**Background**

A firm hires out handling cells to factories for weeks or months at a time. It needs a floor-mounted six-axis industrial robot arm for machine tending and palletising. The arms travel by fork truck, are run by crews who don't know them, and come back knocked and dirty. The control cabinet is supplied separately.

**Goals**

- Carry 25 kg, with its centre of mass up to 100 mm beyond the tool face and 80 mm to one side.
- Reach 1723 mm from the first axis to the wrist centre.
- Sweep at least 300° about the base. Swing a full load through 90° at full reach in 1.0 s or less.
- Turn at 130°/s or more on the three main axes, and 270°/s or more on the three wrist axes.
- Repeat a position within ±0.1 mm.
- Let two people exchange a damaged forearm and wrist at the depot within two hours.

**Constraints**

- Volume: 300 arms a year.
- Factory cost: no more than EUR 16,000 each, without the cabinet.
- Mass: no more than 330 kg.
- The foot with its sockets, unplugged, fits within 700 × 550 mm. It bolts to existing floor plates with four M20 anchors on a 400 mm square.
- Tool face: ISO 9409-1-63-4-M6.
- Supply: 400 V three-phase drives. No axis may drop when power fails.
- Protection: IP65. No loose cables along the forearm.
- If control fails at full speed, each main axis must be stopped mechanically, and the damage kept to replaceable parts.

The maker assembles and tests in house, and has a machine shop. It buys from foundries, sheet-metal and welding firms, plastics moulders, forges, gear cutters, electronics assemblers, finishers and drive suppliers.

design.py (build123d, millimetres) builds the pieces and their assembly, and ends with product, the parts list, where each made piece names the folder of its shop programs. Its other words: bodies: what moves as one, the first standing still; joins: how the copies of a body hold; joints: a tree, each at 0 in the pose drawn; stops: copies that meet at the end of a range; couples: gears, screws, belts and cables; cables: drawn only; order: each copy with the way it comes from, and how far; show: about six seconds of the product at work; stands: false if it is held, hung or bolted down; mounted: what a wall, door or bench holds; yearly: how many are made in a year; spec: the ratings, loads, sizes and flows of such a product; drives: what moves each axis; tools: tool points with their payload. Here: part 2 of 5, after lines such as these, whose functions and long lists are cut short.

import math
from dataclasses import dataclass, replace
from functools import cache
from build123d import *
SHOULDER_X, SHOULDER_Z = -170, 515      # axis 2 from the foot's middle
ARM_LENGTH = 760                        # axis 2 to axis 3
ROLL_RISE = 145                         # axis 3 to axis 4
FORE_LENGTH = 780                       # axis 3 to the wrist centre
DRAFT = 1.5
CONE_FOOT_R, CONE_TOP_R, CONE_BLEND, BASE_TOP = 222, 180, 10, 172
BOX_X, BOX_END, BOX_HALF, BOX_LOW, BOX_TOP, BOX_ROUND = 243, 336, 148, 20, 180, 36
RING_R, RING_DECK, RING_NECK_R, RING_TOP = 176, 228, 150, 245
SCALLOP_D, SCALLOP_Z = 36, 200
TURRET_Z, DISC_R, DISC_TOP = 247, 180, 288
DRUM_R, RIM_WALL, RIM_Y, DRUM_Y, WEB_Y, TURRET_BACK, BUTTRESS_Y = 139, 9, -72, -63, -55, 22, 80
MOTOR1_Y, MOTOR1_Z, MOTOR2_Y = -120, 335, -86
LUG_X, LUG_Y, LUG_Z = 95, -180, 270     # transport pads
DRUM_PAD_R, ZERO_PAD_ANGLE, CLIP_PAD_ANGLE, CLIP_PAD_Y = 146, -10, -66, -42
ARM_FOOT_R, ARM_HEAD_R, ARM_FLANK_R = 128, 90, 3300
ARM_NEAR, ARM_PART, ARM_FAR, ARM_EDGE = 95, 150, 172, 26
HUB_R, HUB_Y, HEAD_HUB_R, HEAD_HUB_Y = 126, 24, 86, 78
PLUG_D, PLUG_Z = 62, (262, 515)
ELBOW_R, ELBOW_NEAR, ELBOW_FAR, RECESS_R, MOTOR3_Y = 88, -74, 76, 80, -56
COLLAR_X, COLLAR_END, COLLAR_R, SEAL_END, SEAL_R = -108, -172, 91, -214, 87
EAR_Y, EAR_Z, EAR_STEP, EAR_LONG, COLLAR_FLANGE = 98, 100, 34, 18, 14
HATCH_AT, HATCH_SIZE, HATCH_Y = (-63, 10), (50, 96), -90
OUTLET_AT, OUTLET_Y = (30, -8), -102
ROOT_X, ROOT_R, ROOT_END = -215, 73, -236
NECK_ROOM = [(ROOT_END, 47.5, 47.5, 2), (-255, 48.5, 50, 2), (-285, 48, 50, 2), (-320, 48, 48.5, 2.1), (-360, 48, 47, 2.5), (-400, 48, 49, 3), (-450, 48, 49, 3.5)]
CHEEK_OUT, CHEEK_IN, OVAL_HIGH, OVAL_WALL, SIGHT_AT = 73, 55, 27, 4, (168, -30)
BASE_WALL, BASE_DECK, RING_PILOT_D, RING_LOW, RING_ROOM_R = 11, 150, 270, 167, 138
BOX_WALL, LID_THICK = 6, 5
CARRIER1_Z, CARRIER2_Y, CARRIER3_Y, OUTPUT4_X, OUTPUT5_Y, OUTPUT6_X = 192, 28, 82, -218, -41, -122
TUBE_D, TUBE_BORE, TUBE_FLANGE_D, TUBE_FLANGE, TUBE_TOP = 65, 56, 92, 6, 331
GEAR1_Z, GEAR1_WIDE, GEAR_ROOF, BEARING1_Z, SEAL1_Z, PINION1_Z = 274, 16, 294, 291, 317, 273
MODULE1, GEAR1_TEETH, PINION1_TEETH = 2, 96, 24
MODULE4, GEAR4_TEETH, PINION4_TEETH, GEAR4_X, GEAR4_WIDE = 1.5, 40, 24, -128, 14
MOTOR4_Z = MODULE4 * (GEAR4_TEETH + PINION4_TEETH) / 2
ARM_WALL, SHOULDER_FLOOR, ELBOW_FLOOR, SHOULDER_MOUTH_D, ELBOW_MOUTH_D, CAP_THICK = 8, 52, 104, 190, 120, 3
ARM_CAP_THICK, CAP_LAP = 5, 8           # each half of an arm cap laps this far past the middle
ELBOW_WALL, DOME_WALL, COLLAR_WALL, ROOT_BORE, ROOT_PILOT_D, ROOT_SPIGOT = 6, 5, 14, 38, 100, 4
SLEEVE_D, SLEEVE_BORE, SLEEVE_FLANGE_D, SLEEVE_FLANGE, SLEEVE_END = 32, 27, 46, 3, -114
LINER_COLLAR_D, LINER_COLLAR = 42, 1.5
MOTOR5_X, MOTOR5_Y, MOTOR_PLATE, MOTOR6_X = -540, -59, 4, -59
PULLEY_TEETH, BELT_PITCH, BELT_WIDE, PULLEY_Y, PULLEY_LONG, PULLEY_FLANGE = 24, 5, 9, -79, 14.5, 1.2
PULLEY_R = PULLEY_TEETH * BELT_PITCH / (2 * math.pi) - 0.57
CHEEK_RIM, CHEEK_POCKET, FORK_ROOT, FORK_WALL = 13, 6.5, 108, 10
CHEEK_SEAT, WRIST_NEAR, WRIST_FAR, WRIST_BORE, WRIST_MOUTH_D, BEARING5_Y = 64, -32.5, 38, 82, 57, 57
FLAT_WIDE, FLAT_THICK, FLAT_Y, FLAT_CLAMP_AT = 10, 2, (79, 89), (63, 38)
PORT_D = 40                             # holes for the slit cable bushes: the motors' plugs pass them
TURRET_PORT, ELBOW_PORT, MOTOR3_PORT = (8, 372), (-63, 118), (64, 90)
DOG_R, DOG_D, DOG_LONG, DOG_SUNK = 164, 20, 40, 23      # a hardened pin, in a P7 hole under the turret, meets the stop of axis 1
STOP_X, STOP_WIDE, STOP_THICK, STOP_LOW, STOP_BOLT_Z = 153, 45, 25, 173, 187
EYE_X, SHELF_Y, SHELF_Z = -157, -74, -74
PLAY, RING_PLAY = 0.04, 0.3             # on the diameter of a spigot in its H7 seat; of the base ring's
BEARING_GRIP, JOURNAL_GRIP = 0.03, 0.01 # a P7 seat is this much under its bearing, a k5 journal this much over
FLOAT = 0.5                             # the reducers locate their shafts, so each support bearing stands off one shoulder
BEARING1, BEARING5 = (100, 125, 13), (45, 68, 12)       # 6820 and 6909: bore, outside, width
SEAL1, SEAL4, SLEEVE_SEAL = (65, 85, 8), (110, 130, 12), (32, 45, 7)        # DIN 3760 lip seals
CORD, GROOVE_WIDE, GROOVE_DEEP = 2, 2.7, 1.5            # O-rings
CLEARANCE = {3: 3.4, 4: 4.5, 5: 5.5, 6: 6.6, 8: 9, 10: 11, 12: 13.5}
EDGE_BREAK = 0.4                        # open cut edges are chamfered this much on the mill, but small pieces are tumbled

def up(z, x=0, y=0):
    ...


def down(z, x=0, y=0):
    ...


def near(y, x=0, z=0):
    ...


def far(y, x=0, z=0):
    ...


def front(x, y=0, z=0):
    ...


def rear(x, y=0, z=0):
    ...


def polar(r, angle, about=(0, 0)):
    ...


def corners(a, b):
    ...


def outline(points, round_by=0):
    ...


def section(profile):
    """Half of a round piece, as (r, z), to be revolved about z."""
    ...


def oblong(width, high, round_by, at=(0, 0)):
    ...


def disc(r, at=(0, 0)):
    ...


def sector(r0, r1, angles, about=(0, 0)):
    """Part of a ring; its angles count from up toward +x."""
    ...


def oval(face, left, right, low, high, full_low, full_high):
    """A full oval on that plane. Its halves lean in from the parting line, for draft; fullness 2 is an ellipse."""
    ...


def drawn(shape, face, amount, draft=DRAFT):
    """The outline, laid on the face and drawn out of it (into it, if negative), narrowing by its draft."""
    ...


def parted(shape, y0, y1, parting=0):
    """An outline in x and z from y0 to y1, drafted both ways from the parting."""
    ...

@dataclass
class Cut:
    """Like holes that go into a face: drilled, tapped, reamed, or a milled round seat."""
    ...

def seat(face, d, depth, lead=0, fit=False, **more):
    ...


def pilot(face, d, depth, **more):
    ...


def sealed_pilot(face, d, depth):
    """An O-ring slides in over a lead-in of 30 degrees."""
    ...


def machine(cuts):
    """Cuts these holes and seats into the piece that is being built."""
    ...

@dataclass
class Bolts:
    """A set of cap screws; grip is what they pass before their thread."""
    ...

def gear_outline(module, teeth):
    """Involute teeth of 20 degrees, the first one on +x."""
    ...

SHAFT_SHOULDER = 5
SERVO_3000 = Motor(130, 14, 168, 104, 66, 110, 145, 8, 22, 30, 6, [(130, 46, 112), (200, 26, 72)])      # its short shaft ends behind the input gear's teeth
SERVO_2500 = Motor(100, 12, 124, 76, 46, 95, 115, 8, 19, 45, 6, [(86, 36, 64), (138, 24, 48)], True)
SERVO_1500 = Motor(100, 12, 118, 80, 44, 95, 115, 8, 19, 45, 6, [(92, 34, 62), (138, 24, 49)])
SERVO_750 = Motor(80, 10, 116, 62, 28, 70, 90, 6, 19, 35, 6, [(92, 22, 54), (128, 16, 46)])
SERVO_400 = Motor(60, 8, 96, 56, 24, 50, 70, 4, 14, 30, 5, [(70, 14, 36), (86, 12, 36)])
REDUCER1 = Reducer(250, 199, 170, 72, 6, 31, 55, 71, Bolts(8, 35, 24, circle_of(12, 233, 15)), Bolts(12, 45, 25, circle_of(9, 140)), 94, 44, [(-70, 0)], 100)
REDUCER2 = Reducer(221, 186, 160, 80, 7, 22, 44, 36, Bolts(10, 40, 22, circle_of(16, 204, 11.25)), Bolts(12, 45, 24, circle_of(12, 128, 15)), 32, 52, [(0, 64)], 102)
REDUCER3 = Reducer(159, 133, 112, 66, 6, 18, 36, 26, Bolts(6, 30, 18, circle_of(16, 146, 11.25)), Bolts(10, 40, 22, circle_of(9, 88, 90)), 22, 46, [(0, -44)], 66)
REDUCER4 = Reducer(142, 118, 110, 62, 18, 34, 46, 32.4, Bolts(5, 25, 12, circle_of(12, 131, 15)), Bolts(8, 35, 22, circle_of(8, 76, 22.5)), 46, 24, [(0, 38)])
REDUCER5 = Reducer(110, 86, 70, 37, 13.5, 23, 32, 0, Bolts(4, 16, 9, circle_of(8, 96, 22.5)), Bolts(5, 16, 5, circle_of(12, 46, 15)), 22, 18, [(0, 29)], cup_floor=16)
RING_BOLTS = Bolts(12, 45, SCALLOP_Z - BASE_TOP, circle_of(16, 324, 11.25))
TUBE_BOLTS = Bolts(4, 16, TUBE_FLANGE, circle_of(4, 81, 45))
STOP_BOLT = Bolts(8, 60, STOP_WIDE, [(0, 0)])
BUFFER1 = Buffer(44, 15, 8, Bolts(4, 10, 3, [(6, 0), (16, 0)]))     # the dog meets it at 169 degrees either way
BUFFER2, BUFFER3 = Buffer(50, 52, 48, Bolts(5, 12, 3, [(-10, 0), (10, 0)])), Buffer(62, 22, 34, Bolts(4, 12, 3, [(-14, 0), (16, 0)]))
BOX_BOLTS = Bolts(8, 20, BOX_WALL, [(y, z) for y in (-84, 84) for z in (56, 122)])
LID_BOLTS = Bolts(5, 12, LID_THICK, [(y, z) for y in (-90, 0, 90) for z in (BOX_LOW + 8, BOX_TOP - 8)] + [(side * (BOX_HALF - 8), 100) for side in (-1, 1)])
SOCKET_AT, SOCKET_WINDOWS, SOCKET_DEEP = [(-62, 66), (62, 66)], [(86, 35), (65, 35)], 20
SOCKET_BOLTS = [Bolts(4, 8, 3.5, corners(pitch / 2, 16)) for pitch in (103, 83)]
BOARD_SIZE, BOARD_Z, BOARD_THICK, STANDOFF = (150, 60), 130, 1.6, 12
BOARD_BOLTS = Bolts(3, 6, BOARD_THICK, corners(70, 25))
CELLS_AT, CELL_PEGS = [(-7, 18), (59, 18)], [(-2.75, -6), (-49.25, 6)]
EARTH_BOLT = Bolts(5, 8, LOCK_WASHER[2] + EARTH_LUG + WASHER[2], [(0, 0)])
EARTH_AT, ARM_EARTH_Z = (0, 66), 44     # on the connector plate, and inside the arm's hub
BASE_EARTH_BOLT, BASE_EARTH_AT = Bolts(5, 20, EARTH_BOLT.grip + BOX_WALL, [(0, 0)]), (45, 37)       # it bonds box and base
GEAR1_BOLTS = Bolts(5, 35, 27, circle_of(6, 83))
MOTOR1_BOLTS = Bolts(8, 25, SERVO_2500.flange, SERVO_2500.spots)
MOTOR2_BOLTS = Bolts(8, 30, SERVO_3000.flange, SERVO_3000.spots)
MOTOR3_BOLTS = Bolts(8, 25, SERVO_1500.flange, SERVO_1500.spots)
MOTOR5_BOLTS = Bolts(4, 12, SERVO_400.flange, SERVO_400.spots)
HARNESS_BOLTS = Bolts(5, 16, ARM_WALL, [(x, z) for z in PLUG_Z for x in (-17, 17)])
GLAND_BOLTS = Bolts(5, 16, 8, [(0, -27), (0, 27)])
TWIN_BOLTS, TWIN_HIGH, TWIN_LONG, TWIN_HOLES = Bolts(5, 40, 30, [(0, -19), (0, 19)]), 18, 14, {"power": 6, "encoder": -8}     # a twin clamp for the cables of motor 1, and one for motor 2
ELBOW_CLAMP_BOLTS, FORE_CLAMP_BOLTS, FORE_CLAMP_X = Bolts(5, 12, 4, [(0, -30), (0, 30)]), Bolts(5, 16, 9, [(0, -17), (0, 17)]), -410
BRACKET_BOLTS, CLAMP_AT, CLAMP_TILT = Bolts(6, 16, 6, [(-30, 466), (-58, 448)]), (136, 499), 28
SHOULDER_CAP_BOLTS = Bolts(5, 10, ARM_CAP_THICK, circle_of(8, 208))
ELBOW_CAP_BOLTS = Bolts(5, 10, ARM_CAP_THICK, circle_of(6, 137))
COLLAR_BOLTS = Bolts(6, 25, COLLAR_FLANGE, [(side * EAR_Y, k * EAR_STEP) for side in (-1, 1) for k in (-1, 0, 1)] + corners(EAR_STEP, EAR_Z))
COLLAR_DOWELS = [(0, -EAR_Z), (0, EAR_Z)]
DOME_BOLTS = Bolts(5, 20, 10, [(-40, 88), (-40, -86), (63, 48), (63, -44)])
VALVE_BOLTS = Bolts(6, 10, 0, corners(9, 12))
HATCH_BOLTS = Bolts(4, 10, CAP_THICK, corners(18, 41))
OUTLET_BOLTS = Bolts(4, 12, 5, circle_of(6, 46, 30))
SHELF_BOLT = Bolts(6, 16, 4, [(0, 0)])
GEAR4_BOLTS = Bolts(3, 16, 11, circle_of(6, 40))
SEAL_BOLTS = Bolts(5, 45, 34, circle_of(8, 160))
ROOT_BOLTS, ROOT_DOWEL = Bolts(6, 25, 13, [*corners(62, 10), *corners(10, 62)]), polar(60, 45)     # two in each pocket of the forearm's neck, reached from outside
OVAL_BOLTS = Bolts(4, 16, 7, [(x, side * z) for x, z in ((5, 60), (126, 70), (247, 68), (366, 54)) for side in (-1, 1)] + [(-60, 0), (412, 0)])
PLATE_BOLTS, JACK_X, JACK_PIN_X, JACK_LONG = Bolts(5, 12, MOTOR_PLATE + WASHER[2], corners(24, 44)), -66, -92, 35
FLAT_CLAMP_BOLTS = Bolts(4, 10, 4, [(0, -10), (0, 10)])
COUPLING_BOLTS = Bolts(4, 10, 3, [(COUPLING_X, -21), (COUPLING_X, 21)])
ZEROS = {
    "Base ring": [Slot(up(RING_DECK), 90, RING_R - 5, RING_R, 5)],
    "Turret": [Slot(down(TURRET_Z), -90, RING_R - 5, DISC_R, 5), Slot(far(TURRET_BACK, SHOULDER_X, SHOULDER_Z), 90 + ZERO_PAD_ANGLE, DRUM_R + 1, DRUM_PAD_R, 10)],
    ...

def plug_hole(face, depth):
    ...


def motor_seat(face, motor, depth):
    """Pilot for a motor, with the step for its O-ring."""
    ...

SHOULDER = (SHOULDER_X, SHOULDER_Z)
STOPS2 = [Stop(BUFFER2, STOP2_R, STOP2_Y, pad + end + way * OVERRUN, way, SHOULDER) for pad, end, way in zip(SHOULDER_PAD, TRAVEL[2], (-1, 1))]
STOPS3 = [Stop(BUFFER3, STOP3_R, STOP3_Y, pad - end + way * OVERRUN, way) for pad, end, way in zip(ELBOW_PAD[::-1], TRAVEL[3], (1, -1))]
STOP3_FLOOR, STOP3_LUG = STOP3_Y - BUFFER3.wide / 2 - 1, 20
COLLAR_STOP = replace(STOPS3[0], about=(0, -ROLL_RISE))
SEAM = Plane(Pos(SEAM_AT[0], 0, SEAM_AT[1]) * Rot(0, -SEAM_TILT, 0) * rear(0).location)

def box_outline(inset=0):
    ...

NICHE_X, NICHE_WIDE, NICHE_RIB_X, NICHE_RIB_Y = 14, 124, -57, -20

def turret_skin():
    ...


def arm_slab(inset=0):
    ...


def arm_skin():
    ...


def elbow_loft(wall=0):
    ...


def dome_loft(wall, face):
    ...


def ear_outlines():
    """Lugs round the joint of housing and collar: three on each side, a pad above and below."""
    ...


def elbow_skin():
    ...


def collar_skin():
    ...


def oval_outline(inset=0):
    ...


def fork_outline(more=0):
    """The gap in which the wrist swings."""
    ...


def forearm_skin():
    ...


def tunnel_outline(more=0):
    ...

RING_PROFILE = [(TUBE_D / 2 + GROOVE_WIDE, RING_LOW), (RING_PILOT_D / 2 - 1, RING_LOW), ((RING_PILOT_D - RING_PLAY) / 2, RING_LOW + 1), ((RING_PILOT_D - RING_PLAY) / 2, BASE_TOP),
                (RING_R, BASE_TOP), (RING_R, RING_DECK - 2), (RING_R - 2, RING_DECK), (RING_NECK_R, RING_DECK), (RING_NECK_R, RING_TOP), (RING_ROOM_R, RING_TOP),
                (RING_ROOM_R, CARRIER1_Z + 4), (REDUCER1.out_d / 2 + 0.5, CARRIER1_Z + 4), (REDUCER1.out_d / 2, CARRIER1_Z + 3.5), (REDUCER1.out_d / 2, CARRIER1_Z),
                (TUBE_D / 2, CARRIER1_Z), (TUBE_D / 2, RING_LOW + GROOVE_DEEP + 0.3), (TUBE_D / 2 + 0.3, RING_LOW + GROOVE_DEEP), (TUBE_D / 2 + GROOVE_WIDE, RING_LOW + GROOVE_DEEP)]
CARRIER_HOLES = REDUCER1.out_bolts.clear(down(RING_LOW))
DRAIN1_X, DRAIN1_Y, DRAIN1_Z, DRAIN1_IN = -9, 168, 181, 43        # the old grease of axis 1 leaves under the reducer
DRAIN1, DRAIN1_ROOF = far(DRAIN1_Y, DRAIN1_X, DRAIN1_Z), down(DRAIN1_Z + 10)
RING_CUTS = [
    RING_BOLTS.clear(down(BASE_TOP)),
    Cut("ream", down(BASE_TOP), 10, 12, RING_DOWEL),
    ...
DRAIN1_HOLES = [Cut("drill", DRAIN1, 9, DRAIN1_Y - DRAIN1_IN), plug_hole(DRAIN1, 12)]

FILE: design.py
SCALLOP_ANGLES = [math.degrees(math.atan2(y, x)) for x, y in RING_BOLTS.spots]


SCALLOP_MOUTH = math.sqrt(RING_R ** 2 - SCALLOP_D ** 2 / 4) - EDGE_BREAK


def scallop():
    """Its mouth flares, which breaks the two upright edges."""
    half = [(RING_NECK_R + 1, SCALLOP_D / 2), *shifted([(0, 0), (8, 8), (26, 8)], SCALLOP_MOUTH, SCALLOP_D / 2)]
    with BuildSketch() as sketch:
        add(outline([*[(x, -y) for x, y in half], *half[::-1]]))
        inner, _, *outer = sketch.vertices().group_by(Axis.X)
        fillet([vertex for pair in (inner, *outer) for vertex in pair], 10.5)
    return sketch.sketch.face()


def stop_recesses():
    """The stop has room to bend between the two rear scallops, and is keyed into a slot below them."""
    return [oblong(56, 50, 6.5, (0, SCALLOP_Z + 25)), oblong(STOP_THICK + 0.2, 48, 6.5, (0, STOP_BOLT_Z))]


def plug_recess():
    return oblong(24, 26, 4.5, (DRAIN1_X, -DRAIN1_Y - 13))


def make_base_ring():
    with BuildPart() as ring:
        revolve(section(RING_PROFILE), Axis.Z)
        add([drawn(scallop().rotate(Axis.Z, angle), up(SCALLOP_Z), RING_DECK - SCALLOP_Z, 0) for angle in SCALLOP_ANGLES], mode=Mode.SUBTRACT)
        add([drawn(recess, rear(STOP_X), RING_R - STOP_X, 0) for recess in stop_recesses()], mode=Mode.SUBTRACT)
        add(drawn(plug_recess(), DRAIN1_ROOF, RING_DECK - BASE_TOP, 0), mode=Mode.SUBTRACT)
        machine([*RING_CUTS, CARRIER_HOLES, *ZEROS["Base ring"]])
        machine(DRAIN1_HOLES[:1])
        machine(DRAIN1_HOLES[1:])
    return ring.part


TUBE_LONG = TUBE_TOP - RING_LOW
TUBE_PROFILE = [(TUBE_BORE / 2 + 2, -TUBE_FLANGE), (TUBE_FLANGE_D / 2, -TUBE_FLANGE), (TUBE_FLANGE_D / 2, 0), ((TUBE_D - PLAY) / 2, 0), ((TUBE_D - PLAY) / 2, TUBE_LONG - 4),
                (TUBE_D / 2 - 1.2, TUBE_LONG), (TUBE_BORE / 2 + 2, TUBE_LONG), (TUBE_BORE / 2, TUBE_LONG - 2), (TUBE_BORE / 2, 2 - TUBE_FLANGE)]
TUBE_CUTS = [TUBE_BOLTS.clear(down(-TUBE_FLANGE))]


def turned(profile, cuts=()):
    with BuildPart() as piece:
        revolve(section(profile), Axis.Z)
        machine(cuts)
    return piece.part


def make_cable_tube():      # the track of its lip seal is hardened and ground
    return turned(TUBE_PROFILE, TUBE_CUTS)


STOP_LONG = RING_TOP - STOP_LOW
STOP_SIDES = [Plane((0, side * STOP_THICK / 2, STOP_LONG - BUFFER1.wide / 2), (1, 0, 0), (0, side, 0)) for side in (1, -1)]
STOP_CUTS = [STOP_BOLT.clear(rear(STOP_WIDE / 2, 0, STOP_BOLT_Z - STOP_LOW)), *[BUFFER1.bolts.tap(side) for side in STOP_SIDES]]


def make_stop_block():
    """A runaway bends it over in its slot, and it is then renewed. At full speed it isn't sure to hold the pin."""
    with BuildPart() as block:
        with BuildSketch():
            Rectangle(STOP_WIDE, STOP_THICK)
        extrude(amount=STOP_LONG)
        machine(STOP_CUTS)
    return block.part


BOX_CUTS = [LID_BOLTS.tap(rear(BOX_END))]
BOX_HOLES, BOX_EARTH_HOLE = BOX_BOLTS.clear(rear(BOX_X + BOX_WALL)), BASE_EARTH_BOLT.clear(rear(BOX_X + BOX_WALL, *BASE_EARTH_AT), BOX_WALL)


@cache
def box_skin():
    with BuildPart() as box:
        add(drawn(box_outline(), rear(BOX_END), BOX_X - BOX_END, 1))
        fillet(box.faces().sort_by(Axis.X)[0].edges(), 5)
    return box.part


@cache
def box_room():
    with BuildPart() as room:
        add(drawn(box_outline(BOX_WALL - 0.5), rear(BOX_END), BOX_X + BOX_WALL - BOX_END))
        for y, z in LID_BOLTS.spots:        # a rib for each screw of the plate
            side = abs(y) > BOX_HALF - 10
            at = (y - math.copysign(1, y), z) if side else (y, z + math.copysign(1, 100 - z))
            add(drawn(oblong(*((13, 20) if side else (20, 13)), 5, at), rear(BOX_X + BOX_WALL), BOX_END - BOX_X - BOX_WALL, 1), mode=Mode.SUBTRACT)
        add(drawn(tunnel_outline(1), rear(BOX_X + BOX_WALL), -BOX_WALL, 3))
    return room.part


def make_connector_box():
    with BuildPart() as box:
        add(box_skin())
        add(box_room(), mode=Mode.SUBTRACT)
        machine([*BOX_CUTS, BOX_HOLES, BOX_EARTH_HOLE])
    return box.part


def shifted(spots, x, y):
    return [(x + a, y + b) for a, b in spots]


LID_CUTS = [*[bolts.tap(up(LID_THICK, *at), LID_THICK) for bolts, at in zip(SOCKET_BOLTS, SOCKET_AT)], EARTH_BOLT.tap(up(LID_THICK, *EARTH_AT), LID_THICK),
            Cut("drill", up(LID_THICK, 0, BOARD_Z), 4.2, LID_THICK, BOARD_BOLTS.spots, True)]


def pierced(shape, bolts, *more):
    """A flat outline with the screws' holes and other openings."""
    with BuildSketch() as sketch:
        add(shape)
        with Locations(*bolts.spots):
            Circle(CLEARANCE[bolts.size] / 2, mode=Mode.SUBTRACT)
        for opening in more:
            add(opening, mode=Mode.SUBTRACT)
    return sketch.sketch.face()


def plate(flat, thick, cuts=()):
    with BuildPart() as piece:
        extrude(flat, thick, (0, 0, 1))
        machine(cuts)
    return piece.part


def lid_flat():
    return pierced(box_outline(0.5), LID_BOLTS, *[oblong(*window, 3, at) for window, at in zip(SOCKET_WINDOWS, SOCKET_AT)])


def make_connector_plate():
    return plate(lid_flat(), LID_THICK, LID_CUTS)


def make_encoder_board():
    with BuildPart() as board:
        with BuildSketch():
            Rectangle(*BOARD_SIZE)
            with Locations(*BOARD_BOLTS.spots):
                Circle(1.6, mode=Mode.SUBTRACT)
            with Locations(*[peg for cell in CELLS_AT for peg in shifted(CELL_PEGS, *cell)]):
                Circle(1.32, mode=Mode.SUBTRACT)
        extrude(amount=BOARD_THICK)
    return board.part


# ================================================================ turret and axis 1
CASE2_Y, CASE2_FLOOR = CARRIER2_Y - REDUCER2.flange_to, CARRIER2_Y - REDUCER2.long - 2
BEARING1_TOP = BEARING1_Z + BEARING1[2]
GREASE1, VENT1, GREASE2 = near(-182, 0, 287), far(-LUG_Y, 0, 288), near(-70, SHOULDER_X, SHOULDER_Z - 86)
TURRET_PORT_FACE = far(BUTTRESS_Y + 3, *TURRET_PORT)
CLIP_PAD = Plane(Pos(SHOULDER_X, CLIP_PAD_Y, SHOULDER_Z) * Rot(0, CLIP_PAD_ANGLE, 0) * Pos(0, 0, DRUM_PAD_R))
# holes that bolt the casting to the mill's fixtures; those in the disc are plugged afterwards
WEB_HOLES = [Cut("drill", far(BUTTRESS_Y), 6.6, 15, [(30, 352), (-52, 380), (-52, 352)], True), Cut("drill", far(12), 6.6, 13, [(120, 325), (82, 372)], True),
             Cut("drill", far(0), 6.6, -WEB_Y, [(0, 484), (20, 515)], True)]
DISC_HOLES, PLUGGED_HOLE = (Cut("drill", up(DISC_TOP + 1), 6.6, DISC_TOP + 1 - TURRET_Z, spots, True, above=3)
                            for spots in ([*[polar(144, a) for a in (20, 75, 125, 345)], polar(137, 226)], [polar(137, 216)]))
# open threads: for cable clips, for transport, and on the near side of motor 1's pad
USER_TAPS = [Cut("tap", near(DRUM_Y - 11, *SHOULDER), 6, 10, [(-11, 113), (11, 113), (-113, -11), (-113, 11)]),
             *[Cut("tap", face, 12, 20, [(-LUG_X, LUG_Z), (LUG_X, LUG_Z)]) for face in (near(LUG_Y), far(-LUG_Y))],
             Cut("tap", near(-186), 5, 8, [(x, 312 + z) for x, z in corners(50, 8)]), Cut("tap", near(-188), 5, 8, [(-8, 312), (8, 312)])]
TURRET_CUTS = [
    sealed_pilot(down(TURRET_Z), REDUCER1.body_d, GEAR_ROOF - TURRET_Z),
    pilot(down(GEAR_ROOF), BEARING1[1] - BEARING_GRIP, BEARING1_TOP + FLOAT - GEAR_ROOF),
    seat(down(BEARING1_TOP + FLOAT), BEARING1[1] - 9, SEAL1_Z - BEARING1_TOP - FLOAT),
    pilot(down(SEAL1_Z), SEAL1[1], SEAL1[2]),
    seat(down(SEAL1_Z + SEAL1[2]), TUBE_D + 2, 5),
    REDUCER1.case_bolts.tap(down(TURRET_Z)),
    pilot(down(TURRET_Z, -DOG_R), DOG_D - BEARING_GRIP, DOG_SUNK),
    *motor_seat(up(MOTOR1_Z, 0, MOTOR1_Y), SERVO_2500, 6),
    seat(far(TURRET_BACK, *SHOULDER), REDUCER2.flange_d + 3, TURRET_BACK - CASE2_Y, 1),
    sealed_pilot(far(CASE2_Y, *SHOULDER), REDUCER2.body_d, CASE2_Y - CASE2_FLOOR),
    REDUCER2.case_bolts.tap(far(CASE2_Y, *SHOULDER)),
    BRACKET_BOLTS.tap(far(TURRET_BACK)),
    seat(TURRET_PORT_FACE, PORT_D, 18, 0.5), GLAND_BOLTS.tap(TURRET_PORT_FACE),
    *motor_seat(near(MOTOR2_Y, *SHOULDER), SERVO_3000, 33),
    MOTOR2_BOLTS.tap(near(MOTOR2_Y, *SHOULDER)),
    *USER_TAPS,
    seat(GREASE2, 16, 0, above=8), plug_hole(GREASE2, 16),
]
PAD1_HOLES = [plug_hole(GREASE1, 36), MOTOR1_BOLTS.tap(up(MOTOR1_Z, 0, MOTOR1_Y))]
STOP2_HOLES = [BUFFER2.bolts.tap(stop.face) for stop in STOPS2]
CLIP_HOLE = Cut("tap", CLIP_PAD, 6, 10)
# the twin clamps sit on the niche's drafted wall and on its rib; the holes in the wall are tapped through from outside
TWIN_SEATS = {1: Plane(Pos(NICHE_X + NICHE_WIDE / 2, RIM_Y, 385) * Rot(0, 0, DRAFT) * front(0, 25).location), 2: near(NICHE_RIB_Y, NICHE_RIB_X, 360)}
TWIN_TAPS = [replace(TWIN_BOLTS.tap(Plane(TWIN_SEATS[1].location * down(-20).location), 20), above=4), TWIN_BOLTS.tap(TWIN_SEATS[2])]
VENT1_HOLES = [Cut("drill", VENT1, 9, 82, through=True), plug_hole(VENT1, 12)]     # the air leaves here while axis 1 is filled


def disc_relief():
    """The disc is hollow between its bolt circle and its skirt, but for the parts under motor 1 and over the stop dog."""
    hollow = section([(130, TURRET_Z - 5), (167, TURRET_Z - 5), (165, 268), (159, 275), (136, 279), (131, 273)])
    return [Solid.revolve(hollow, end - start, Axis.Z).rotate(Axis.Z, start) for start, end in ((-55, 168), (192, 235))]


def pinion_room():
    return drawn(disc(29), up(PINION1_Z - 3, 0, MOTOR1_Y), MOTOR1_Z - PINION1_Z, 0)


def make_turret():
    with BuildPart() as turret:
        add(turret_skin())
        add([*disc_relief(), pinion_room()], mode=Mode.SUBTRACT)
        add(drawn(oblong(124, 124, 0), up(MOTOR1_Z, 0, MOTOR1_Y), 8, 0), mode=Mode.SUBTRACT)
        machine([*TURRET_CUTS, *WEB_HOLES, DISC_HOLES, PLUGGED_HOLE, *PAD1_HOLES, *STOP2_HOLES, CLIP_HOLE, *TWIN_TAPS, *ZEROS["Turret"]])
        machine(VENT1_HOLES[:1])
        machine(VENT1_HOLES[1:])
    return turret.part


def toothed(profile, module, teeth, z0, z1, cuts=(), motor=None):
    """A turned blank with spur teeth from z0 to z1, and the keyway for a motor's shaft."""
    with BuildPart() as gear:
        rim = module * (teeth / 2 - 1.6)
        revolve(section([(rim if r == tip_r(module, teeth) else r, z) for r, z in profile]), Axis.Z)
        if motor:
            keyway(motor)
        machine(cuts)
        ring = Face(gear_outline(module, teeth).outer_wire(), [disc(rim - 0.5).outer_wire()])
        add(drawn(ring, up(z0), z1 - z0, 0))
    return gear.part


def keyway(motor, z0=-1, z1=100):
    add(drawn(oblong(motor.keyway_top, motor.key, 0, (motor.keyway_top / 2, 0)), up(z0), z1 - z0, 0), mode=Mode.SUBTRACT)


def tip_r(module, teeth):
    return module * (teeth / 2 + 1)


GEAR1_HUB, GEAR1_JOURNAL = BEARING1_TOP - GEAR1_Z, BEARING1[0] + JOURNAL_GRIP
GEAR1_PROFILE = [(REDUCER1.input_d / 2 + 0.5, 0), (tip_r(MODULE1, GEAR1_TEETH), 0), (tip_r(MODULE1, GEAR1_TEETH), GEAR1_WIDE), (BEARING1[0] / 2 + 3, GEAR1_WIDE),
                 (BEARING1[0] / 2 + 3, BEARING1_Z - GEAR1_Z), (GEAR1_JOURNAL / 2, BEARING1_Z - GEAR1_Z), (GEAR1_JOURNAL / 2, GEAR1_HUB - 1), (BEARING1[0] / 2 - 0.6, GEAR1_HUB),
                 (REDUCER1.bore / 2, GEAR1_HUB), (REDUCER1.bore / 2, 3), (REDUCER1.input_d / 2, 3), (REDUCER1.input_d / 2, 0.5)]
GEAR1_CUTS = [GEAR1_BOLTS.clear(up(GEAR1_HUB))]


def make_centre_gear():
    return toothed(GEAR1_PROFILE, MODULE1, GEAR1_TEETH, 0, GEAR1_WIDE, GEAR1_CUTS)


PINION1_LONG, PINION1_WIDE = MOTOR1_Z - SHAFT_SHOULDER - PINION1_Z, GEAR1_WIDE + 2
PINION1_SEAT = MOTOR1_Z - SERVO_2500.shaft_long - 0.5 - PINION1_Z
PINION1_PROFILE = [(13.5, 0), (tip_r(MODULE1, PINION1_TEETH), 0), (tip_r(MODULE1, PINION1_TEETH), PINION1_WIDE), (17, PINION1_WIDE), (17, PINION1_LONG - 1), (16, PINION1_LONG),
                   (SERVO_2500.shaft_d / 2 + 0.5, PINION1_LONG), (SERVO_2500.shaft_d / 2, PINION1_LONG - 0.5), (SERVO_2500.shaft_d / 2, PINION1_SEAT), (13.5, PINION1_SEAT)]


def make_turret_pinion():
    return toothed(PINION1_PROFILE, MODULE1, PINION1_TEETH, 0, PINION1_WIDE, motor=SERVO_2500)


BRACKET_THICK = BRACKET_BOLTS.grip
CLAMP_BOLT = Bolts(6, 30, 24, [polar(-13, 90 + CLAMP_TILT, CLAMP_AT)])
BRACKET_CUTS = [CLAMP_BOLT.tap(up(BRACKET_THICK), BRACKET_THICK)]


def bracket_flat():
    strip = outline([(16, 484), (16, 452), (52, 436), (129, 436), (134, 478), (158, 484), (154, 496), (134, 496), (122, 484), (119, 454), (72, 454)], 2.5)
    return pierced(strip, Bolts(6, 0, 0, [(-x, z) for x, z in BRACKET_BOLTS.spots]))


def make_cable_bracket():
    return plate(bracket_flat(), BRACKET_THICK, BRACKET_CUTS)


# ================================================================ upper arm
GREASE_ARM = [far(SHOULDER_FLOOR), far(ELBOW_FLOOR, 0, ARM_LENGTH)]
HARNESS_HOLES = HARNESS_BOLTS.clear(far(ARM_FAR))
ARM_CUTS = [
    pilot(near(HUB_Y), REDUCER2.out_d, CARRIER2_Y - HUB_Y),
    REDUCER2.out_bolts.clear(near(CARRIER2_Y)),
    REDUCER2.dowel_seat(near(CARRIER2_Y)),
    pilot(near(HEAD_HUB_Y, 0, ARM_LENGTH), REDUCER3.out_d, CARRIER3_Y - HEAD_HUB_Y),
    REDUCER3.out_bolts.clear(near(CARRIER3_Y, 0, ARM_LENGTH)),
    REDUCER3.dowel_seat(near(CARRIER3_Y, 0, ARM_LENGTH)),
    plug_hole(GREASE_ARM[0], SHOULDER_FLOOR - CARRIER2_Y), plug_hole(GREASE_ARM[1], ELBOW_FLOOR - CARRIER3_Y),
    seat(near(ARM_NEAR), PLUG_D + 0.4, 2.5, spots=[(0, z) for z in PLUG_Z]),
    pilot(near(ARM_NEAR + 2.5), PLUG_D - 6, ARM_WALL - 2, spots=[(0, z) for z in PLUG_Z]),
    # openings for the screws and the harness
    seat(far(ARM_FAR), SHOULDER_MOUTH_D, ARM_WALL + 5, 1), SHOULDER_CAP_BOLTS.tap(far(ARM_FAR)),
    seat(far(ARM_FAR, 0, ARM_LENGTH), ELBOW_MOUTH_D, ARM_WALL + 5, 1), ELBOW_CAP_BOLTS.tap(far(ARM_FAR, 0, ARM_LENGTH)),
    EARTH_BOLT.tap(far(SHOULDER_FLOOR, 0, ARM_EARTH_Z)),
    seat(far(SHOULDER_FLOOR + 3), 152, 3), seat(far(ELBOW_FLOOR + 3, 0, ARM_LENGTH), 110, 3),
]


@cache
def arm_room():
    with BuildPart() as room:
        add(arm_slab(ARM_WALL))
        add(drawn(disc(HUB_R - 17), near(ARM_NEAR + 34), ARM_NEAR + 34 - SHOULDER_FLOOR - 2, 2))
        add(drawn(disc(60), near(ARM_NEAR, 0, ARM_LENGTH), ARM_NEAR - ELBOW_FLOOR - 2, 3), mode=Mode.SUBTRACT)
        for z, r in ((0, ARM_FOOT_R), (ARM_LENGTH, ARM_HEAD_R)):      # the caps' screws need a thicker rim
            add(drawn(disc(r - 2), near(ARM_FAR, 0, z), ARM_WALL + 4, 10), mode=Mode.SUBTRACT)
    return room.part


def make_upper_arm():
    with BuildPart() as arm:
        add(arm_skin())
        add(arm_room(), mode=Mode.SUBTRACT)
        machine([*ARM_CUTS, HARNESS_HOLES, *ZEROS["Upper arm"]])
    return arm.part


CAP_GLAND_HOLE = replace(GLAND_BOLTS.tap(up(ARM_CAP_THICK), ARM_CAP_THICK), spots=GLAND_BOLTS.spots[1:])
LAP_FLOOR, LAP_WALL = up(ARM_CAP_THICK / 2), CAP_LAP + 0.2


def cap_r(bolts):
    return math.hypot(*bolts.spots[0]) + 8


def cap_flat(bolts):
    r = cap_r(bolts)
    return pierced(disc(r), bolts, disc(PORT_D / 2), oblong(2 * r, r, 0, (0, -CAP_LAP - r / 2)))


def cap_half(bolts):
    """Two of them, one turned over, lap each other round the laid harness; two of the screws pass the lap."""
    with BuildPart() as half:
        extrude(cap_flat(bolts), ARM_CAP_THICK, (0, 0, 1))
        with BuildSketch(LAP_FLOOR):
            Rectangle(2 * cap_r(bolts) + 2, 2 * LAP_WALL)
        extrude(amount=ARM_CAP_THICK, mode=Mode.SUBTRACT)
        machine([CAP_GLAND_HOLE])
    return half.part


def make_shoulder_cap():
    return cap_half(SHOULDER_CAP_BOLTS)


def make_elbow_cap():
    return cap_half(ELBOW_CAP_BOLTS)


# ================================================================ elbow and axis 4
CASE3_Y = CARRIER3_Y - REDUCER3.flange_to
HATCH, OUTLET = near(HATCH_Y, HATCH_AT[0], ROLL_RISE + HATCH_AT[1]), near(OUTLET_Y, OUTLET_AT[0], ROLL_RISE + OUTLET_AT[1])
ELBOW_PORT_FACE, MOTOR3_PORT_FACE, ELBOW_PORT_WALL = far(93, *ELBOW_PORT), near(-96, *MOTOR3_PORT), 17
VALVE_PAD = far(EAR_Y + 8, HATCH_AT[0], 168)
VALVE_HOLES = VALVE_BOLTS.tap(VALVE_PAD, 30)        # they hold the casting on the mill; screws blank them until the user fits a valve block
VENT3 = near(MOTOR3_Y + 12, 0, 67)                  # the old grease of axis 3 leaves here
VENT3_HOLE = plug_hole(VENT3, 13)
JOINT_HOLES = [DOME_BOLTS.tap(SEAM), COLLAR_BOLTS.tap(front(COLLAR_X, 0, ROLL_RISE)), Cut("ream", front(COLLAR_X, 0, ROLL_RISE), 6, 9, COLLAR_DOWELS, spare=0.5)]
# the lower buffer has one screw in the housing and one in the collar
ELBOW_STOP_HOLES = [replace(BUFFER3.bolts.tap(STOPS3[0].face), spots=BUFFER3.bolts.spots[:1]), BUFFER3.bolts.tap(STOPS3[1].face)]
COLLAR_STOP_HOLE = replace(BUFFER3.bolts.tap(COLLAR_STOP.face), spots=BUFFER3.bolts.spots[1:])
ELBOW_CUTS = [
    seat(far(ELBOW_FAR), 2 * ELBOW_R + 4, 0, above=14),
    seat(far(ELBOW_FAR), REDUCER3.flange_d + 2, ELBOW_FAR - CASE3_Y, 0.5),
    sealed_pilot(far(CASE3_Y), REDUCER3.body_d, REDUCER3.long - REDUCER3.flange_to + 2),
    REDUCER3.case_bolts.tap(far(CASE3_Y)),
    seat(ELBOW_PORT_FACE, PORT_D, ELBOW_PORT_WALL + 2, 0.5),
    *motor_seat(near(MOTOR3_Y), SERVO_1500, 25),
    MOTOR3_BOLTS.tap(near(MOTOR3_Y)),
    HATCH_BOLTS.tap(HATCH),
    seat(OUTLET, 32, 20, 0.5), OUTLET_BOLTS.tap(OUTLET),
    seat(MOTOR3_PORT_FACE, PORT_D, 36, 0.5),
]


def hatch_window():
    return oblong(HATCH_SIZE[0] - 16, HATCH_SIZE[1] - 30, 8.5)


@cache
def elbow_room():
    with BuildPart() as room:
        add(elbow_loft(ELBOW_WALL))
        add(drawn(disc(ELBOW_R), near(-110), -220, 0), mode=Mode.SUBTRACT)
        add(drawn(oblong(136, 140, 24, (-80, ROLL_RISE + 14)), near(-110), -110 - HATCH_Y - 13, 10), mode=Mode.SUBTRACT)
        add(drawn(disc(36), OUTLET, -16, 10), mode=Mode.SUBTRACT)
        add(drawn(disc(27), ELBOW_PORT_FACE, -ELBOW_PORT_WALL, 3), mode=Mode.SUBTRACT)
        add([stop.backing(STOP3_LUG + 2, STOP3_FLOOR - ELBOW_WALL) for stop in STOPS3], mode=Mode.SUBTRACT)
        for ear in ear_outlines()[:6]:
            add(drawn(ear, rear(COLLAR_X, 0, ROLL_RISE), EAR_LONG, 0), mode=Mode.SUBTRACT)
        for spot in DOME_BOLTS.spots:
            add(drawn(disc(11, spot), SEAM, -22, 3), mode=Mode.SUBTRACT)
        add(drawn(oblong(SERVO_750.frame + 9, SERVO_750.frame + 9, 14.5), rear(COLLAR_X, 0, ROLL_RISE + MOTOR4_Z), SERVO_750.flange + 5, 0))      # relief for the flange of motor 4
    return room.part


def elbow_chamber():
    """The grease room between motor 3 and its reducer."""
    return drawn(disc(64), near(16), 48, 2) + drawn(disc(10, (0, 64)), near(8), 40, 2)


def make_elbow_housing():
    with BuildPart() as elbow:
        add(elbow_skin())
        add([elbow_room(), elbow_chamber(), drawn(hatch_window(), HATCH, -18, 0)], mode=Mode.SUBTRACT)
        machine([*ELBOW_CUTS, VALVE_HOLES, VENT3_HOLE, *JOINT_HOLES, *ELBOW_STOP_HOLES, *ZEROS["Elbow housing"]])
    return elbow.part


DOME_CUTS = [DOME_BOLTS.sink(up(DOME_BOLTS.grip), 10, 0, above=1.5), DOME_BOLTS.clear(up(DOME_BOLTS.grip))]


def dome_notches(r, z):
    """A recess for each screw, open to the outside."""
    notch = oblong(30 + 2 * r, 2 * r, r - 0.1, (15, 0))
    return [drawn(Pos(x, y) * notch.rotate(Axis.Z, 0 if x > 0 else math.copysign(90, y)), up(z), 80, -2) for x, y in DOME_BOLTS.spots]

@cache
def dome_skin():
    with BuildPart() as dome:
        add(dome_loft(0, Plane.XY))
        add(dome_notches(6, DOME_BOLTS.grip + 1.5), mode=Mode.SUBTRACT)
    return dome.part


@cache
def dome_room():
    with BuildPart() as room:
        add(dome_loft(DOME_WALL, Plane.XY))
        add(dome_notches(10, 0), mode=Mode.SUBTRACT)
    return room.part


def make_elbow_cover():
    with BuildPart() as cover:
        add(dome_skin())
        add(dome_room(), mode=Mode.SUBTRACT)
        machine(DOME_CUTS)
    return cover.part


def hatch_flat():
    return pierced(oblong(*HATCH_SIZE, 7), HATCH_BOLTS)


def make_hatch():
    return plate(hatch_flat(), CAP_THICK)


OUTLET_HIGH = 10
OUTLET_PROFILE = [(0, -3), (15.4, -3), (15.9, -2.5), (15.9, 0), (28, 0), (28, OUTLET_HIGH - 2), (26, OUTLET_HIGH), (0, OUTLET_HIGH)]
OUTLET_CUTS = [OUTLET_BOLTS.sink(up(OUTLET_HIGH), 12, OUTLET_HIGH - OUTLET_BOLTS.grip), OUTLET_BOLTS.clear(up(OUTLET_BOLTS.grip)),
               Cut("tap", up(OUTLET_HIGH), 20, OUTLET_HIGH + 3, through=True, pitch=1.5)]       # M20x1.5 for the user socket


def make_side_cap():
    return turned(OUTLET_PROFILE, OUTLET_CUTS)


SHELF_SCREW, SHELF_EYE = down(SHELF_Z, EYE_X + 24, SHELF_Y), down(SHELF_Z, EYE_X, SHELF_Y)
GREASE4_X, GREASE4_Z, MOTOR4_PILOT, PINION4_ROOM = -138, 87, 4, 42
GREASE4 = [up(GREASE4_Z, GREASE4_X), down(-GREASE4_Z, GREASE4_X)]       # filler and outlet of the grease room of axis 4
ELBOW_CLAMP_Y = 55
ELBOW_CLAMP = rear(COLLAR_X, ELBOW_CLAMP_Y, ELBOW_PORT[1] - ROLL_RISE)
EAR_HOLES, PAD_HOLES = (replace(COLLAR_BOLTS.clear(rear(COLLAR_X)), spots=spots) for spots in (COLLAR_BOLTS.spots[:6], COLLAR_BOLTS.spots[6:]))
COLLAR_CUTS = [
    sealed_pilot(front(COLLAR_END), REDUCER4.body_d, COLLAR_X - COLLAR_WALL - COLLAR_END),
    REDUCER4.case_bolts.tap(front(COLLAR_END)),
    SEAL_BOLTS.tap(front(COLLAR_END)),
    pilot(front(COLLAR_X - COLLAR_WALL), *SLEEVE_SEAL[1:]),
    Cut("ream", rear(COLLAR_X), 6, 9, COLLAR_DOWELS),
    seat(rear(COLLAR_X), SLEEVE_D + 2, COLLAR_WALL, 1),
    pilot(rear(COLLAR_X, 0, MOTOR4_Z), SERVO_750.pilot, MOTOR4_PILOT + 0.3),
    seat(rear(COLLAR_X - MOTOR4_PILOT, 0, MOTOR4_Z), PINION4_ROOM + 2 + 2.2 * CORD, GROOVE_DEEP),      # an O-ring seals on the face of the motor's pilot
    seat(rear(COLLAR_X - 5, 0, MOTOR4_Z), PINION4_ROOM, 35),
    ELBOW_CLAMP_BOLTS.tap(ELBOW_CLAMP),
    *[cut for face, wall in zip(GREASE4, (20, 29)) for cut in (seat(face, 16, 0, above=4), plug_hole(face, wall))],
    Cut("tap", rear(COLLAR_X, 0, MOTOR4_Z), 6, 12, SERVO_750.spots[:2]),
    Cut("tap", rear(COLLAR_X, 0, MOTOR4_Z), 6, COLLAR_WALL, SERVO_750.spots[2:], True),
    SHELF_BOLT.tap(SHELF_SCREW), Cut("tap", SHELF_EYE, 8, 12),
]


def shelf_seat():
    return oblong(70, 56, 6.5, (-0.5, 9))


def make_collar():
    with BuildPart() as collar:
        add(collar_skin())
        add(drawn(shelf_seat(), SHELF_EYE, 12, 0), mode=Mode.SUBTRACT)
        machine([*COLLAR_CUTS, EAR_HOLES, PAD_HOLES, COLLAR_STOP_HOLE])
    return collar.part


def shelf_flat():
    return pierced(outline([(-42, -18), (33, -18), (33, 32), (-42, 32)], 5), Bolts(6, 0, 0, [(24, 0)]), disc(CLEARANCE[8] / 2))


def make_eye_plate():
    return plate(shelf_flat(), SHELF_BOLT.grip)


SEAL_LONG = COLLAR_END - SEAL_END
SEAL_PROFILE = [(REDUCER4.flange_d / 2 + 0.5, 0), (SEAL_R, 0), (SEAL_R, SEAL_LONG - 3), (SEAL_R - 3, SEAL_LONG), (SEAL4[1] / 2 + 0.6, SEAL_LONG), (SEAL4[1] / 2, SEAL_LONG - 1.5),
                (SEAL4[1] / 2, SEAL_LONG - SEAL4[2]), (REDUCER4.body_d / 2 + 2, SEAL_LONG - SEAL4[2]), (REDUCER4.body_d / 2 + 2, 20), (REDUCER4.flange_d / 2, 20), (REDUCER4.flange_d / 2, 0.5)]
SEAL_CUTS = [SEAL_BOLTS.sink(up(SEAL_LONG), 18, SEAL_LONG - SEAL_BOLTS.grip), SEAL_BOLTS.clear(up(SEAL_BOLTS.grip))]


def make_seal_ring():
    return turned(SEAL_PROFILE, [*SEAL_CUTS, *ZEROS["Seal ring"]])


GEAR4_PROFILE = [(SLEEVE_D / 2 + 1, 0), (tip_r(MODULE4, GEAR4_TEETH), 0), (tip_r(MODULE4, GEAR4_TEETH), GEAR4_WIDE), (REDUCER4.input_d / 2 + 0.5, GEAR4_WIDE),
                 (REDUCER4.input_d / 2, GEAR4_WIDE - 0.5), (REDUCER4.input_d / 2, GEAR4_BOLTS.grip), (SLEEVE_D / 2 + 1, GEAR4_BOLTS.grip)]
GEAR4_CUTS = [GEAR4_BOLTS.clear(down(0))]


def make_roll_gear():       # it runs in the sealed grease room of reducer 4
    return toothed(GEAR4_PROFILE, MODULE4, GEAR4_TEETH, 0, GEAR4_WIDE, GEAR4_CUTS)


PINION4_LONG, PINION4_WIDE = SERVO_750.shaft_long - SHAFT_SHOULDER + 0.5, GEAR4_WIDE + 2
PINION4_PROFILE = [(SERVO_750.shaft_d / 2, 0), (tip_r(MODULE4, PINION4_TEETH), 0), (tip_r(MODULE4, PINION4_TEETH), PINION4_WIDE), (15, PINION4_WIDE), (15, PINION4_LONG),
                   (SERVO_750.shaft_d / 2 + 0.5, PINION4_LONG), (SERVO_750.shaft_d / 2, PINION4_LONG - 0.5)]


def make_roll_pinion():
    return toothed(PINION4_PROFILE, MODULE4, PINION4_TEETH, 0, PINION4_WIDE, motor=SERVO_750)


SLEEVE_LONG = SLEEVE_END - OUTPUT4_X
SLEEVE_PROFILE = [(SLEEVE_BORE / 2 + 0.5, -SLEEVE_FLANGE), (SLEEVE_FLANGE_D / 2 - 0.1, -SLEEVE_FLANGE), (SLEEVE_FLANGE_D / 2 - 0.1, 0), (SLEEVE_D / 2, 0), (SLEEVE_D / 2, SLEEVE_LONG - 2),
                  (SLEEVE_D / 2 - 0.7, SLEEVE_LONG), (SLEEVE_BORE / 2 + 0.5, SLEEVE_LONG), (SLEEVE_BORE / 2, SLEEVE_LONG - 0.5), (SLEEVE_BORE / 2, 0.5 - SLEEVE_FLANGE)]


def make_cable_sleeve():        # steel; the track of its lip seal is hardened and ground
    return turned(SLEEVE_PROFILE)


ROLL_FLANGE_LONG, OUTPUT4_SUNK = ROOT_X - ROOT_END, ROOT_X - OUTPUT4_X
ROLL_FLANGE_TOP, SLEEVE_SEAT = ROLL_FLANGE_LONG + ROOT_SPIGOT, OUTPUT4_SUNK + SLEEVE_FLANGE
ROLL_FLANGE_PROFILE = [(REDUCER4.out_d / 2 + 0.5, 0), (ROOT_R, 0), (ROOT_R, ROLL_FLANGE_LONG - 3), (ROOT_R - 2, ROLL_FLANGE_LONG), ((ROOT_PILOT_D - PLAY) / 2, ROLL_FLANGE_LONG),
                       ((ROOT_PILOT_D - PLAY) / 2, ROLL_FLANGE_TOP - 0.5), (ROOT_PILOT_D / 2 - 0.5, ROLL_FLANGE_TOP), (ROOT_BORE / 2 + 2, ROLL_FLANGE_TOP), (ROOT_BORE / 2, ROLL_FLANGE_TOP - 2),
                       (ROOT_BORE / 2, SLEEVE_SEAT + LINER_COLLAR + 0.1), (LINER_COLLAR_D / 2 + 0.3, SLEEVE_SEAT + LINER_COLLAR + 0.1), (LINER_COLLAR_D / 2 + 0.3, SLEEVE_SEAT),
                       (SLEEVE_FLANGE_D / 2, SLEEVE_SEAT), (SLEEVE_FLANGE_D / 2, OUTPUT4_SUNK), (REDUCER4.out_d / 2, OUTPUT4_SUNK), (REDUCER4.out_d / 2, 0.5)]
ROLL_FLANGE_CUTS = [REDUCER4.out_bolts.clear(up(ROLL_FLANGE_TOP)), REDUCER4.dowel_seat(down(OUTPUT4_SUNK).rotated((0, 0, 180))),
                    ROOT_BOLTS.tap(up(ROLL_FLANGE_LONG)), Cut("ream", up(ROLL_FLANGE_LONG), 6, 7, [(-ROOT_DOWEL[0], ROOT_DOWEL[1])])]


def make_roll_flange():
    """It is screwed to reducer 4 in the open; the forearm comes off it whole, with wrist and drives."""
    return turned(ROLL_FLANGE_PROFILE, [*ROLL_FLANGE_CUTS, *ZEROS["Roll flange"]])


# ================================================================ forearm and axis 5
CHEEKS = [near(-CHEEK_OUT, -FORE_LENGTH), Plane((-FORE_LENGTH, CHEEK_OUT, 0), (1, 0, 0), (0, 1, 0))]
MOTOR5_FLOOR, CABLE_FLOOR = near(MOTOR5_Y, MOTOR5_X), CHEEKS[1].offset(-CHEEK_POCKET)
FLAT_CLAMP_SEAT = Plane(CABLE_FLOOR.location * Pos(FLAT_CLAMP_AT[0], -FLAT_CLAMP_AT[1]))
ROOT_SEAT_D, ROOT_SEAT_WIDE, ROOT_SEAT_R, ROOT_SEAT_RUN = 40, 4, 76.5, 20      # a side cutter faces the seats of the root's screws
FORE_CUTS = [
    pilot(rear(ROOT_END), ROOT_PILOT_D, ROOT_SPIGOT + 0.5),
    ROOT_BOLTS.clear(rear(ROOT_END), ROOT_BOLTS.grip + ROOT_SEAT_WIDE - 1), Cut("ream", rear(ROOT_END), 6, 7, [ROOT_DOWEL]),
    *[cut for cheek in CHEEKS for cut in (
        seat(cheek, REDUCER5.flange_d + 0.6, CHEEK_OUT - CHEEK_SEAT),
        pilot(cheek.offset(CHEEK_SEAT - CHEEK_OUT), REDUCER5.body_d, CHEEK_SEAT - CHEEK_IN),
        REDUCER5.case_bolts.tap(cheek.offset(CHEEK_SEAT - CHEEK_OUT), CHEEK_SEAT - CHEEK_IN),
        OVAL_BOLTS.tap(cheek))],
    PLATE_BOLTS.tap(MOTOR5_FLOOR, 9),
    Cut("ream", MOTOR5_FLOOR, 8, 9, [(JACK_PIN_X, 0)], True),
    COUPLING_BOLTS.tap(CABLE_FLOOR), FLAT_CLAMP_BOLTS.tap(FLAT_CLAMP_SEAT),
]
FORE_CLAMP_HOLES = FORE_CLAMP_BOLTS.clear(near(MOTOR5_Y, FORE_CLAMP_X))
# these, under the covers, bolt the casting to the mill's fixture
FORE_FIXTURE_HOLES = [Cut("drill", cheek.offset(-CHEEK_POCKET), 6.6, 17, [(125, -40), (125, 40)], True) for cheek in CHEEKS]


def fore_window(inset=0):
    with BuildSketch() as window:
        add(Pos(-FORE_LENGTH, 0) * oval_outline(CHEEK_RIM + inset))
        add(oblong(400 - 2 * inset, 200, 0, (-448, 0)), mode=Mode.INTERSECT)
        fillet(window.vertices().group_by(Axis.X)[0], max(12 - inset, 2))
    return window.sketch.face()


def cheek_pockets(above=0):
    """Each cheek is thinned inside the rim that its cover sits on."""
    return [drawn(oval_outline(CHEEK_RIM - above * math.tan(math.radians(3))), cheek.offset(above), -CHEEK_POCKET - above, 3) for cheek in CHEEKS]


def motor5_opening():
    return oblong(82, 66, 8.5, (MOTOR5_X + 4, 0))


@cache
def forearm_room():
    """All that the core leaves free: the hollow, the neck's bore and the far window."""
    with BuildPart() as room:
        add(parted(Pos(-FORE_LENGTH, 0) * oval_outline(4.5), MOTOR5_Y + 9, CHEEK_IN + 2))
        add(drawn(fork_outline(FORK_WALL), near(-80), -160, 0), mode=Mode.SUBTRACT)
        add(Solid.make_loft([oval(rear(x), w, w, -h, h, n, n).outer_wire() for x, w, h, n in NECK_ROOM]))
        add(drawn(fore_window(), near(CHEEK_OUT + 4), 26), mode=Mode.ADD)
    return room.part


def make_forearm():
    with BuildPart() as forearm:
        add(forearm_skin())
        add(forearm_room(), mode=Mode.SUBTRACT)
        add([parted(fork_outline(), -CHEEK_IN, CHEEK_IN), *cheek_pockets()], mode=Mode.SUBTRACT)
        add(drawn(fore_window(), near(-CHEEK_OUT), -CHEEK_OUT - MOTOR5_Y, 0), mode=Mode.SUBTRACT)
        add(drawn(motor5_opening(), near(MOTOR5_Y), -12, 0), mode=Mode.SUBTRACT)
        with BuildSketch(front(ROOT_END - ROOT_BOLTS.grip)):
            with PolarLocations(ROOT_SEAT_R, 4):
                SlotCenterToCenter(ROOT_SEAT_RUN, ROOT_SEAT_D, rotation=90)
        extrude(amount=ROOT_SEAT_WIDE, mode=Mode.SUBTRACT)
        machine([*FORE_CUTS, FORE_CLAMP_HOLES, *FORE_FIXTURE_HOLES, *ZEROS["Forearm"]])
    return forearm.part


SIGHT_HOLE = Cut("drill", up(OVAL_HIGH), 6.6, OVAL_WALL, [SIGHT_AT], True)      # plugged; a probe finds the belt's tension through it
OVAL_CUTS = [OVAL_BOLTS.sink(up(OVAL_BOLTS.grip), 9, 0, above=OVAL_HIGH - OVAL_BOLTS.grip), OVAL_BOLTS.clear(up(OVAL_BOLTS.grip)), SIGHT_HOLE]


@cache
def oval_skin():
    with BuildPart() as cover:
        add(drawn(oval_outline(), up(0), 7, 3))
        add(drawn(oval_outline(7 * math.tan(math.radians(3))), up(7), OVAL_HIGH - 7, 38))
        fillet(cover.faces().sort_by(Axis.Z)[-1].edges(), 12)
    return cover.part


def oval_room():
    return drawn(oval_outline(10.5), up(0), OVAL_HIGH - OVAL_WALL, 22)


def make_oval_cover():
    with BuildPart() as cover:
        add(oval_skin())
        add(oval_room(), mode=Mode.SUBTRACT)
        machine(OVAL_CUTS)
    return cover.part


JACK_RISE, TAB_HIGH, TAB_HALF = 14.5, 21, 10
PLATE_CUTS = [MOTOR5_BOLTS.tap(up(MOTOR_PLATE), MOTOR_PLATE), Cut("tap", front(JACK_X, 0, JACK_RISE), 4, MOTOR_PLATE, through=True)]


def motor_plate_flat(tab_end):
    with BuildSketch() as sketch:
        add(outline([(36, -53), (36, 53), (-36, 53), (-46, TAB_HALF), (tab_end, TAB_HALF), (tab_end, -TAB_HALF), (-46, -TAB_HALF), (-36, -53)]))
        fillet([v for v in sketch.vertices() if v.X > -47], 4)
        Circle(SERVO_400.pilot / 2 + 0.15, mode=Mode.SUBTRACT)
        with Locations(*PLATE_BOLTS.spots):
            SlotOverall(11.5, CLEARANCE[5], mode=Mode.SUBTRACT)
    return sketch.sketch.face()


def make_motor_plate():
    t = MOTOR_PLATE
    with BuildPart() as piece:
        extrude(motor_plate_flat(JACK_X + 2 * t), t, (0, 0, 1))
        # the tab for the jack bolt is bent up
        add(drawn(sector(t, 2 * t, (180, 270), (JACK_X + 2 * t, 2 * t)), near(TAB_HALF), 2 * TAB_HALF, 0))
        add(drawn(oblong(t, TAB_HIGH - 2 * t, 0, (JACK_X + t / 2, TAB_HIGH / 2 + t)), near(TAB_HALF), 2 * TAB_HALF, 0))
        machine(PLATE_CUTS)
    return piece.part


PULLEY_RIM_R, PULLEY_TEETH_Z = 22, 4.5
GROOVE_R, TOOTH_HIGH, GROOVE_FLARE, TOOTH_ROUND = 1.6, 2.16, 6, 0.5       # HTD 5M grooves
MOTOR_PULLEY_HUB, WRIST_PULLEY_HUB = MOTOR5_Y - SHAFT_SHOULDER - PULLEY_Y, -1


@cache
def pulley_outline():
    centre = (PULLEY_R - TOOTH_HIGH + GROOVE_R, 0)
    foot = polar(GROOVE_R, 90 + GROOVE_FLARE, centre)
    mouth = polar(2, GROOVE_FLARE, foot)
    with BuildSketch() as groove:
        with BuildLine():
            ThreePointArc(foot, (PULLEY_R - TOOTH_HIGH, 0), (foot[0], -foot[1]))
            Polyline(foot, mouth, (mouth[0], -mouth[1]), (foot[0], -foot[1]))
        make_face()
    with BuildSketch() as teeth:
        add(disc(PULLEY_R).rotate(Axis.Z, 180 / PULLEY_TEETH))
        with PolarLocations(0, PULLEY_TEETH, 180 / PULLEY_TEETH):
            add(groove.sketch, mode=Mode.SUBTRACT)
        fillet([v for v in teeth.vertices() if math.hypot(v.X, v.Y) > PULLEY_R - 0.01], TOOTH_ROUND)
    return teeth.sketch.face()
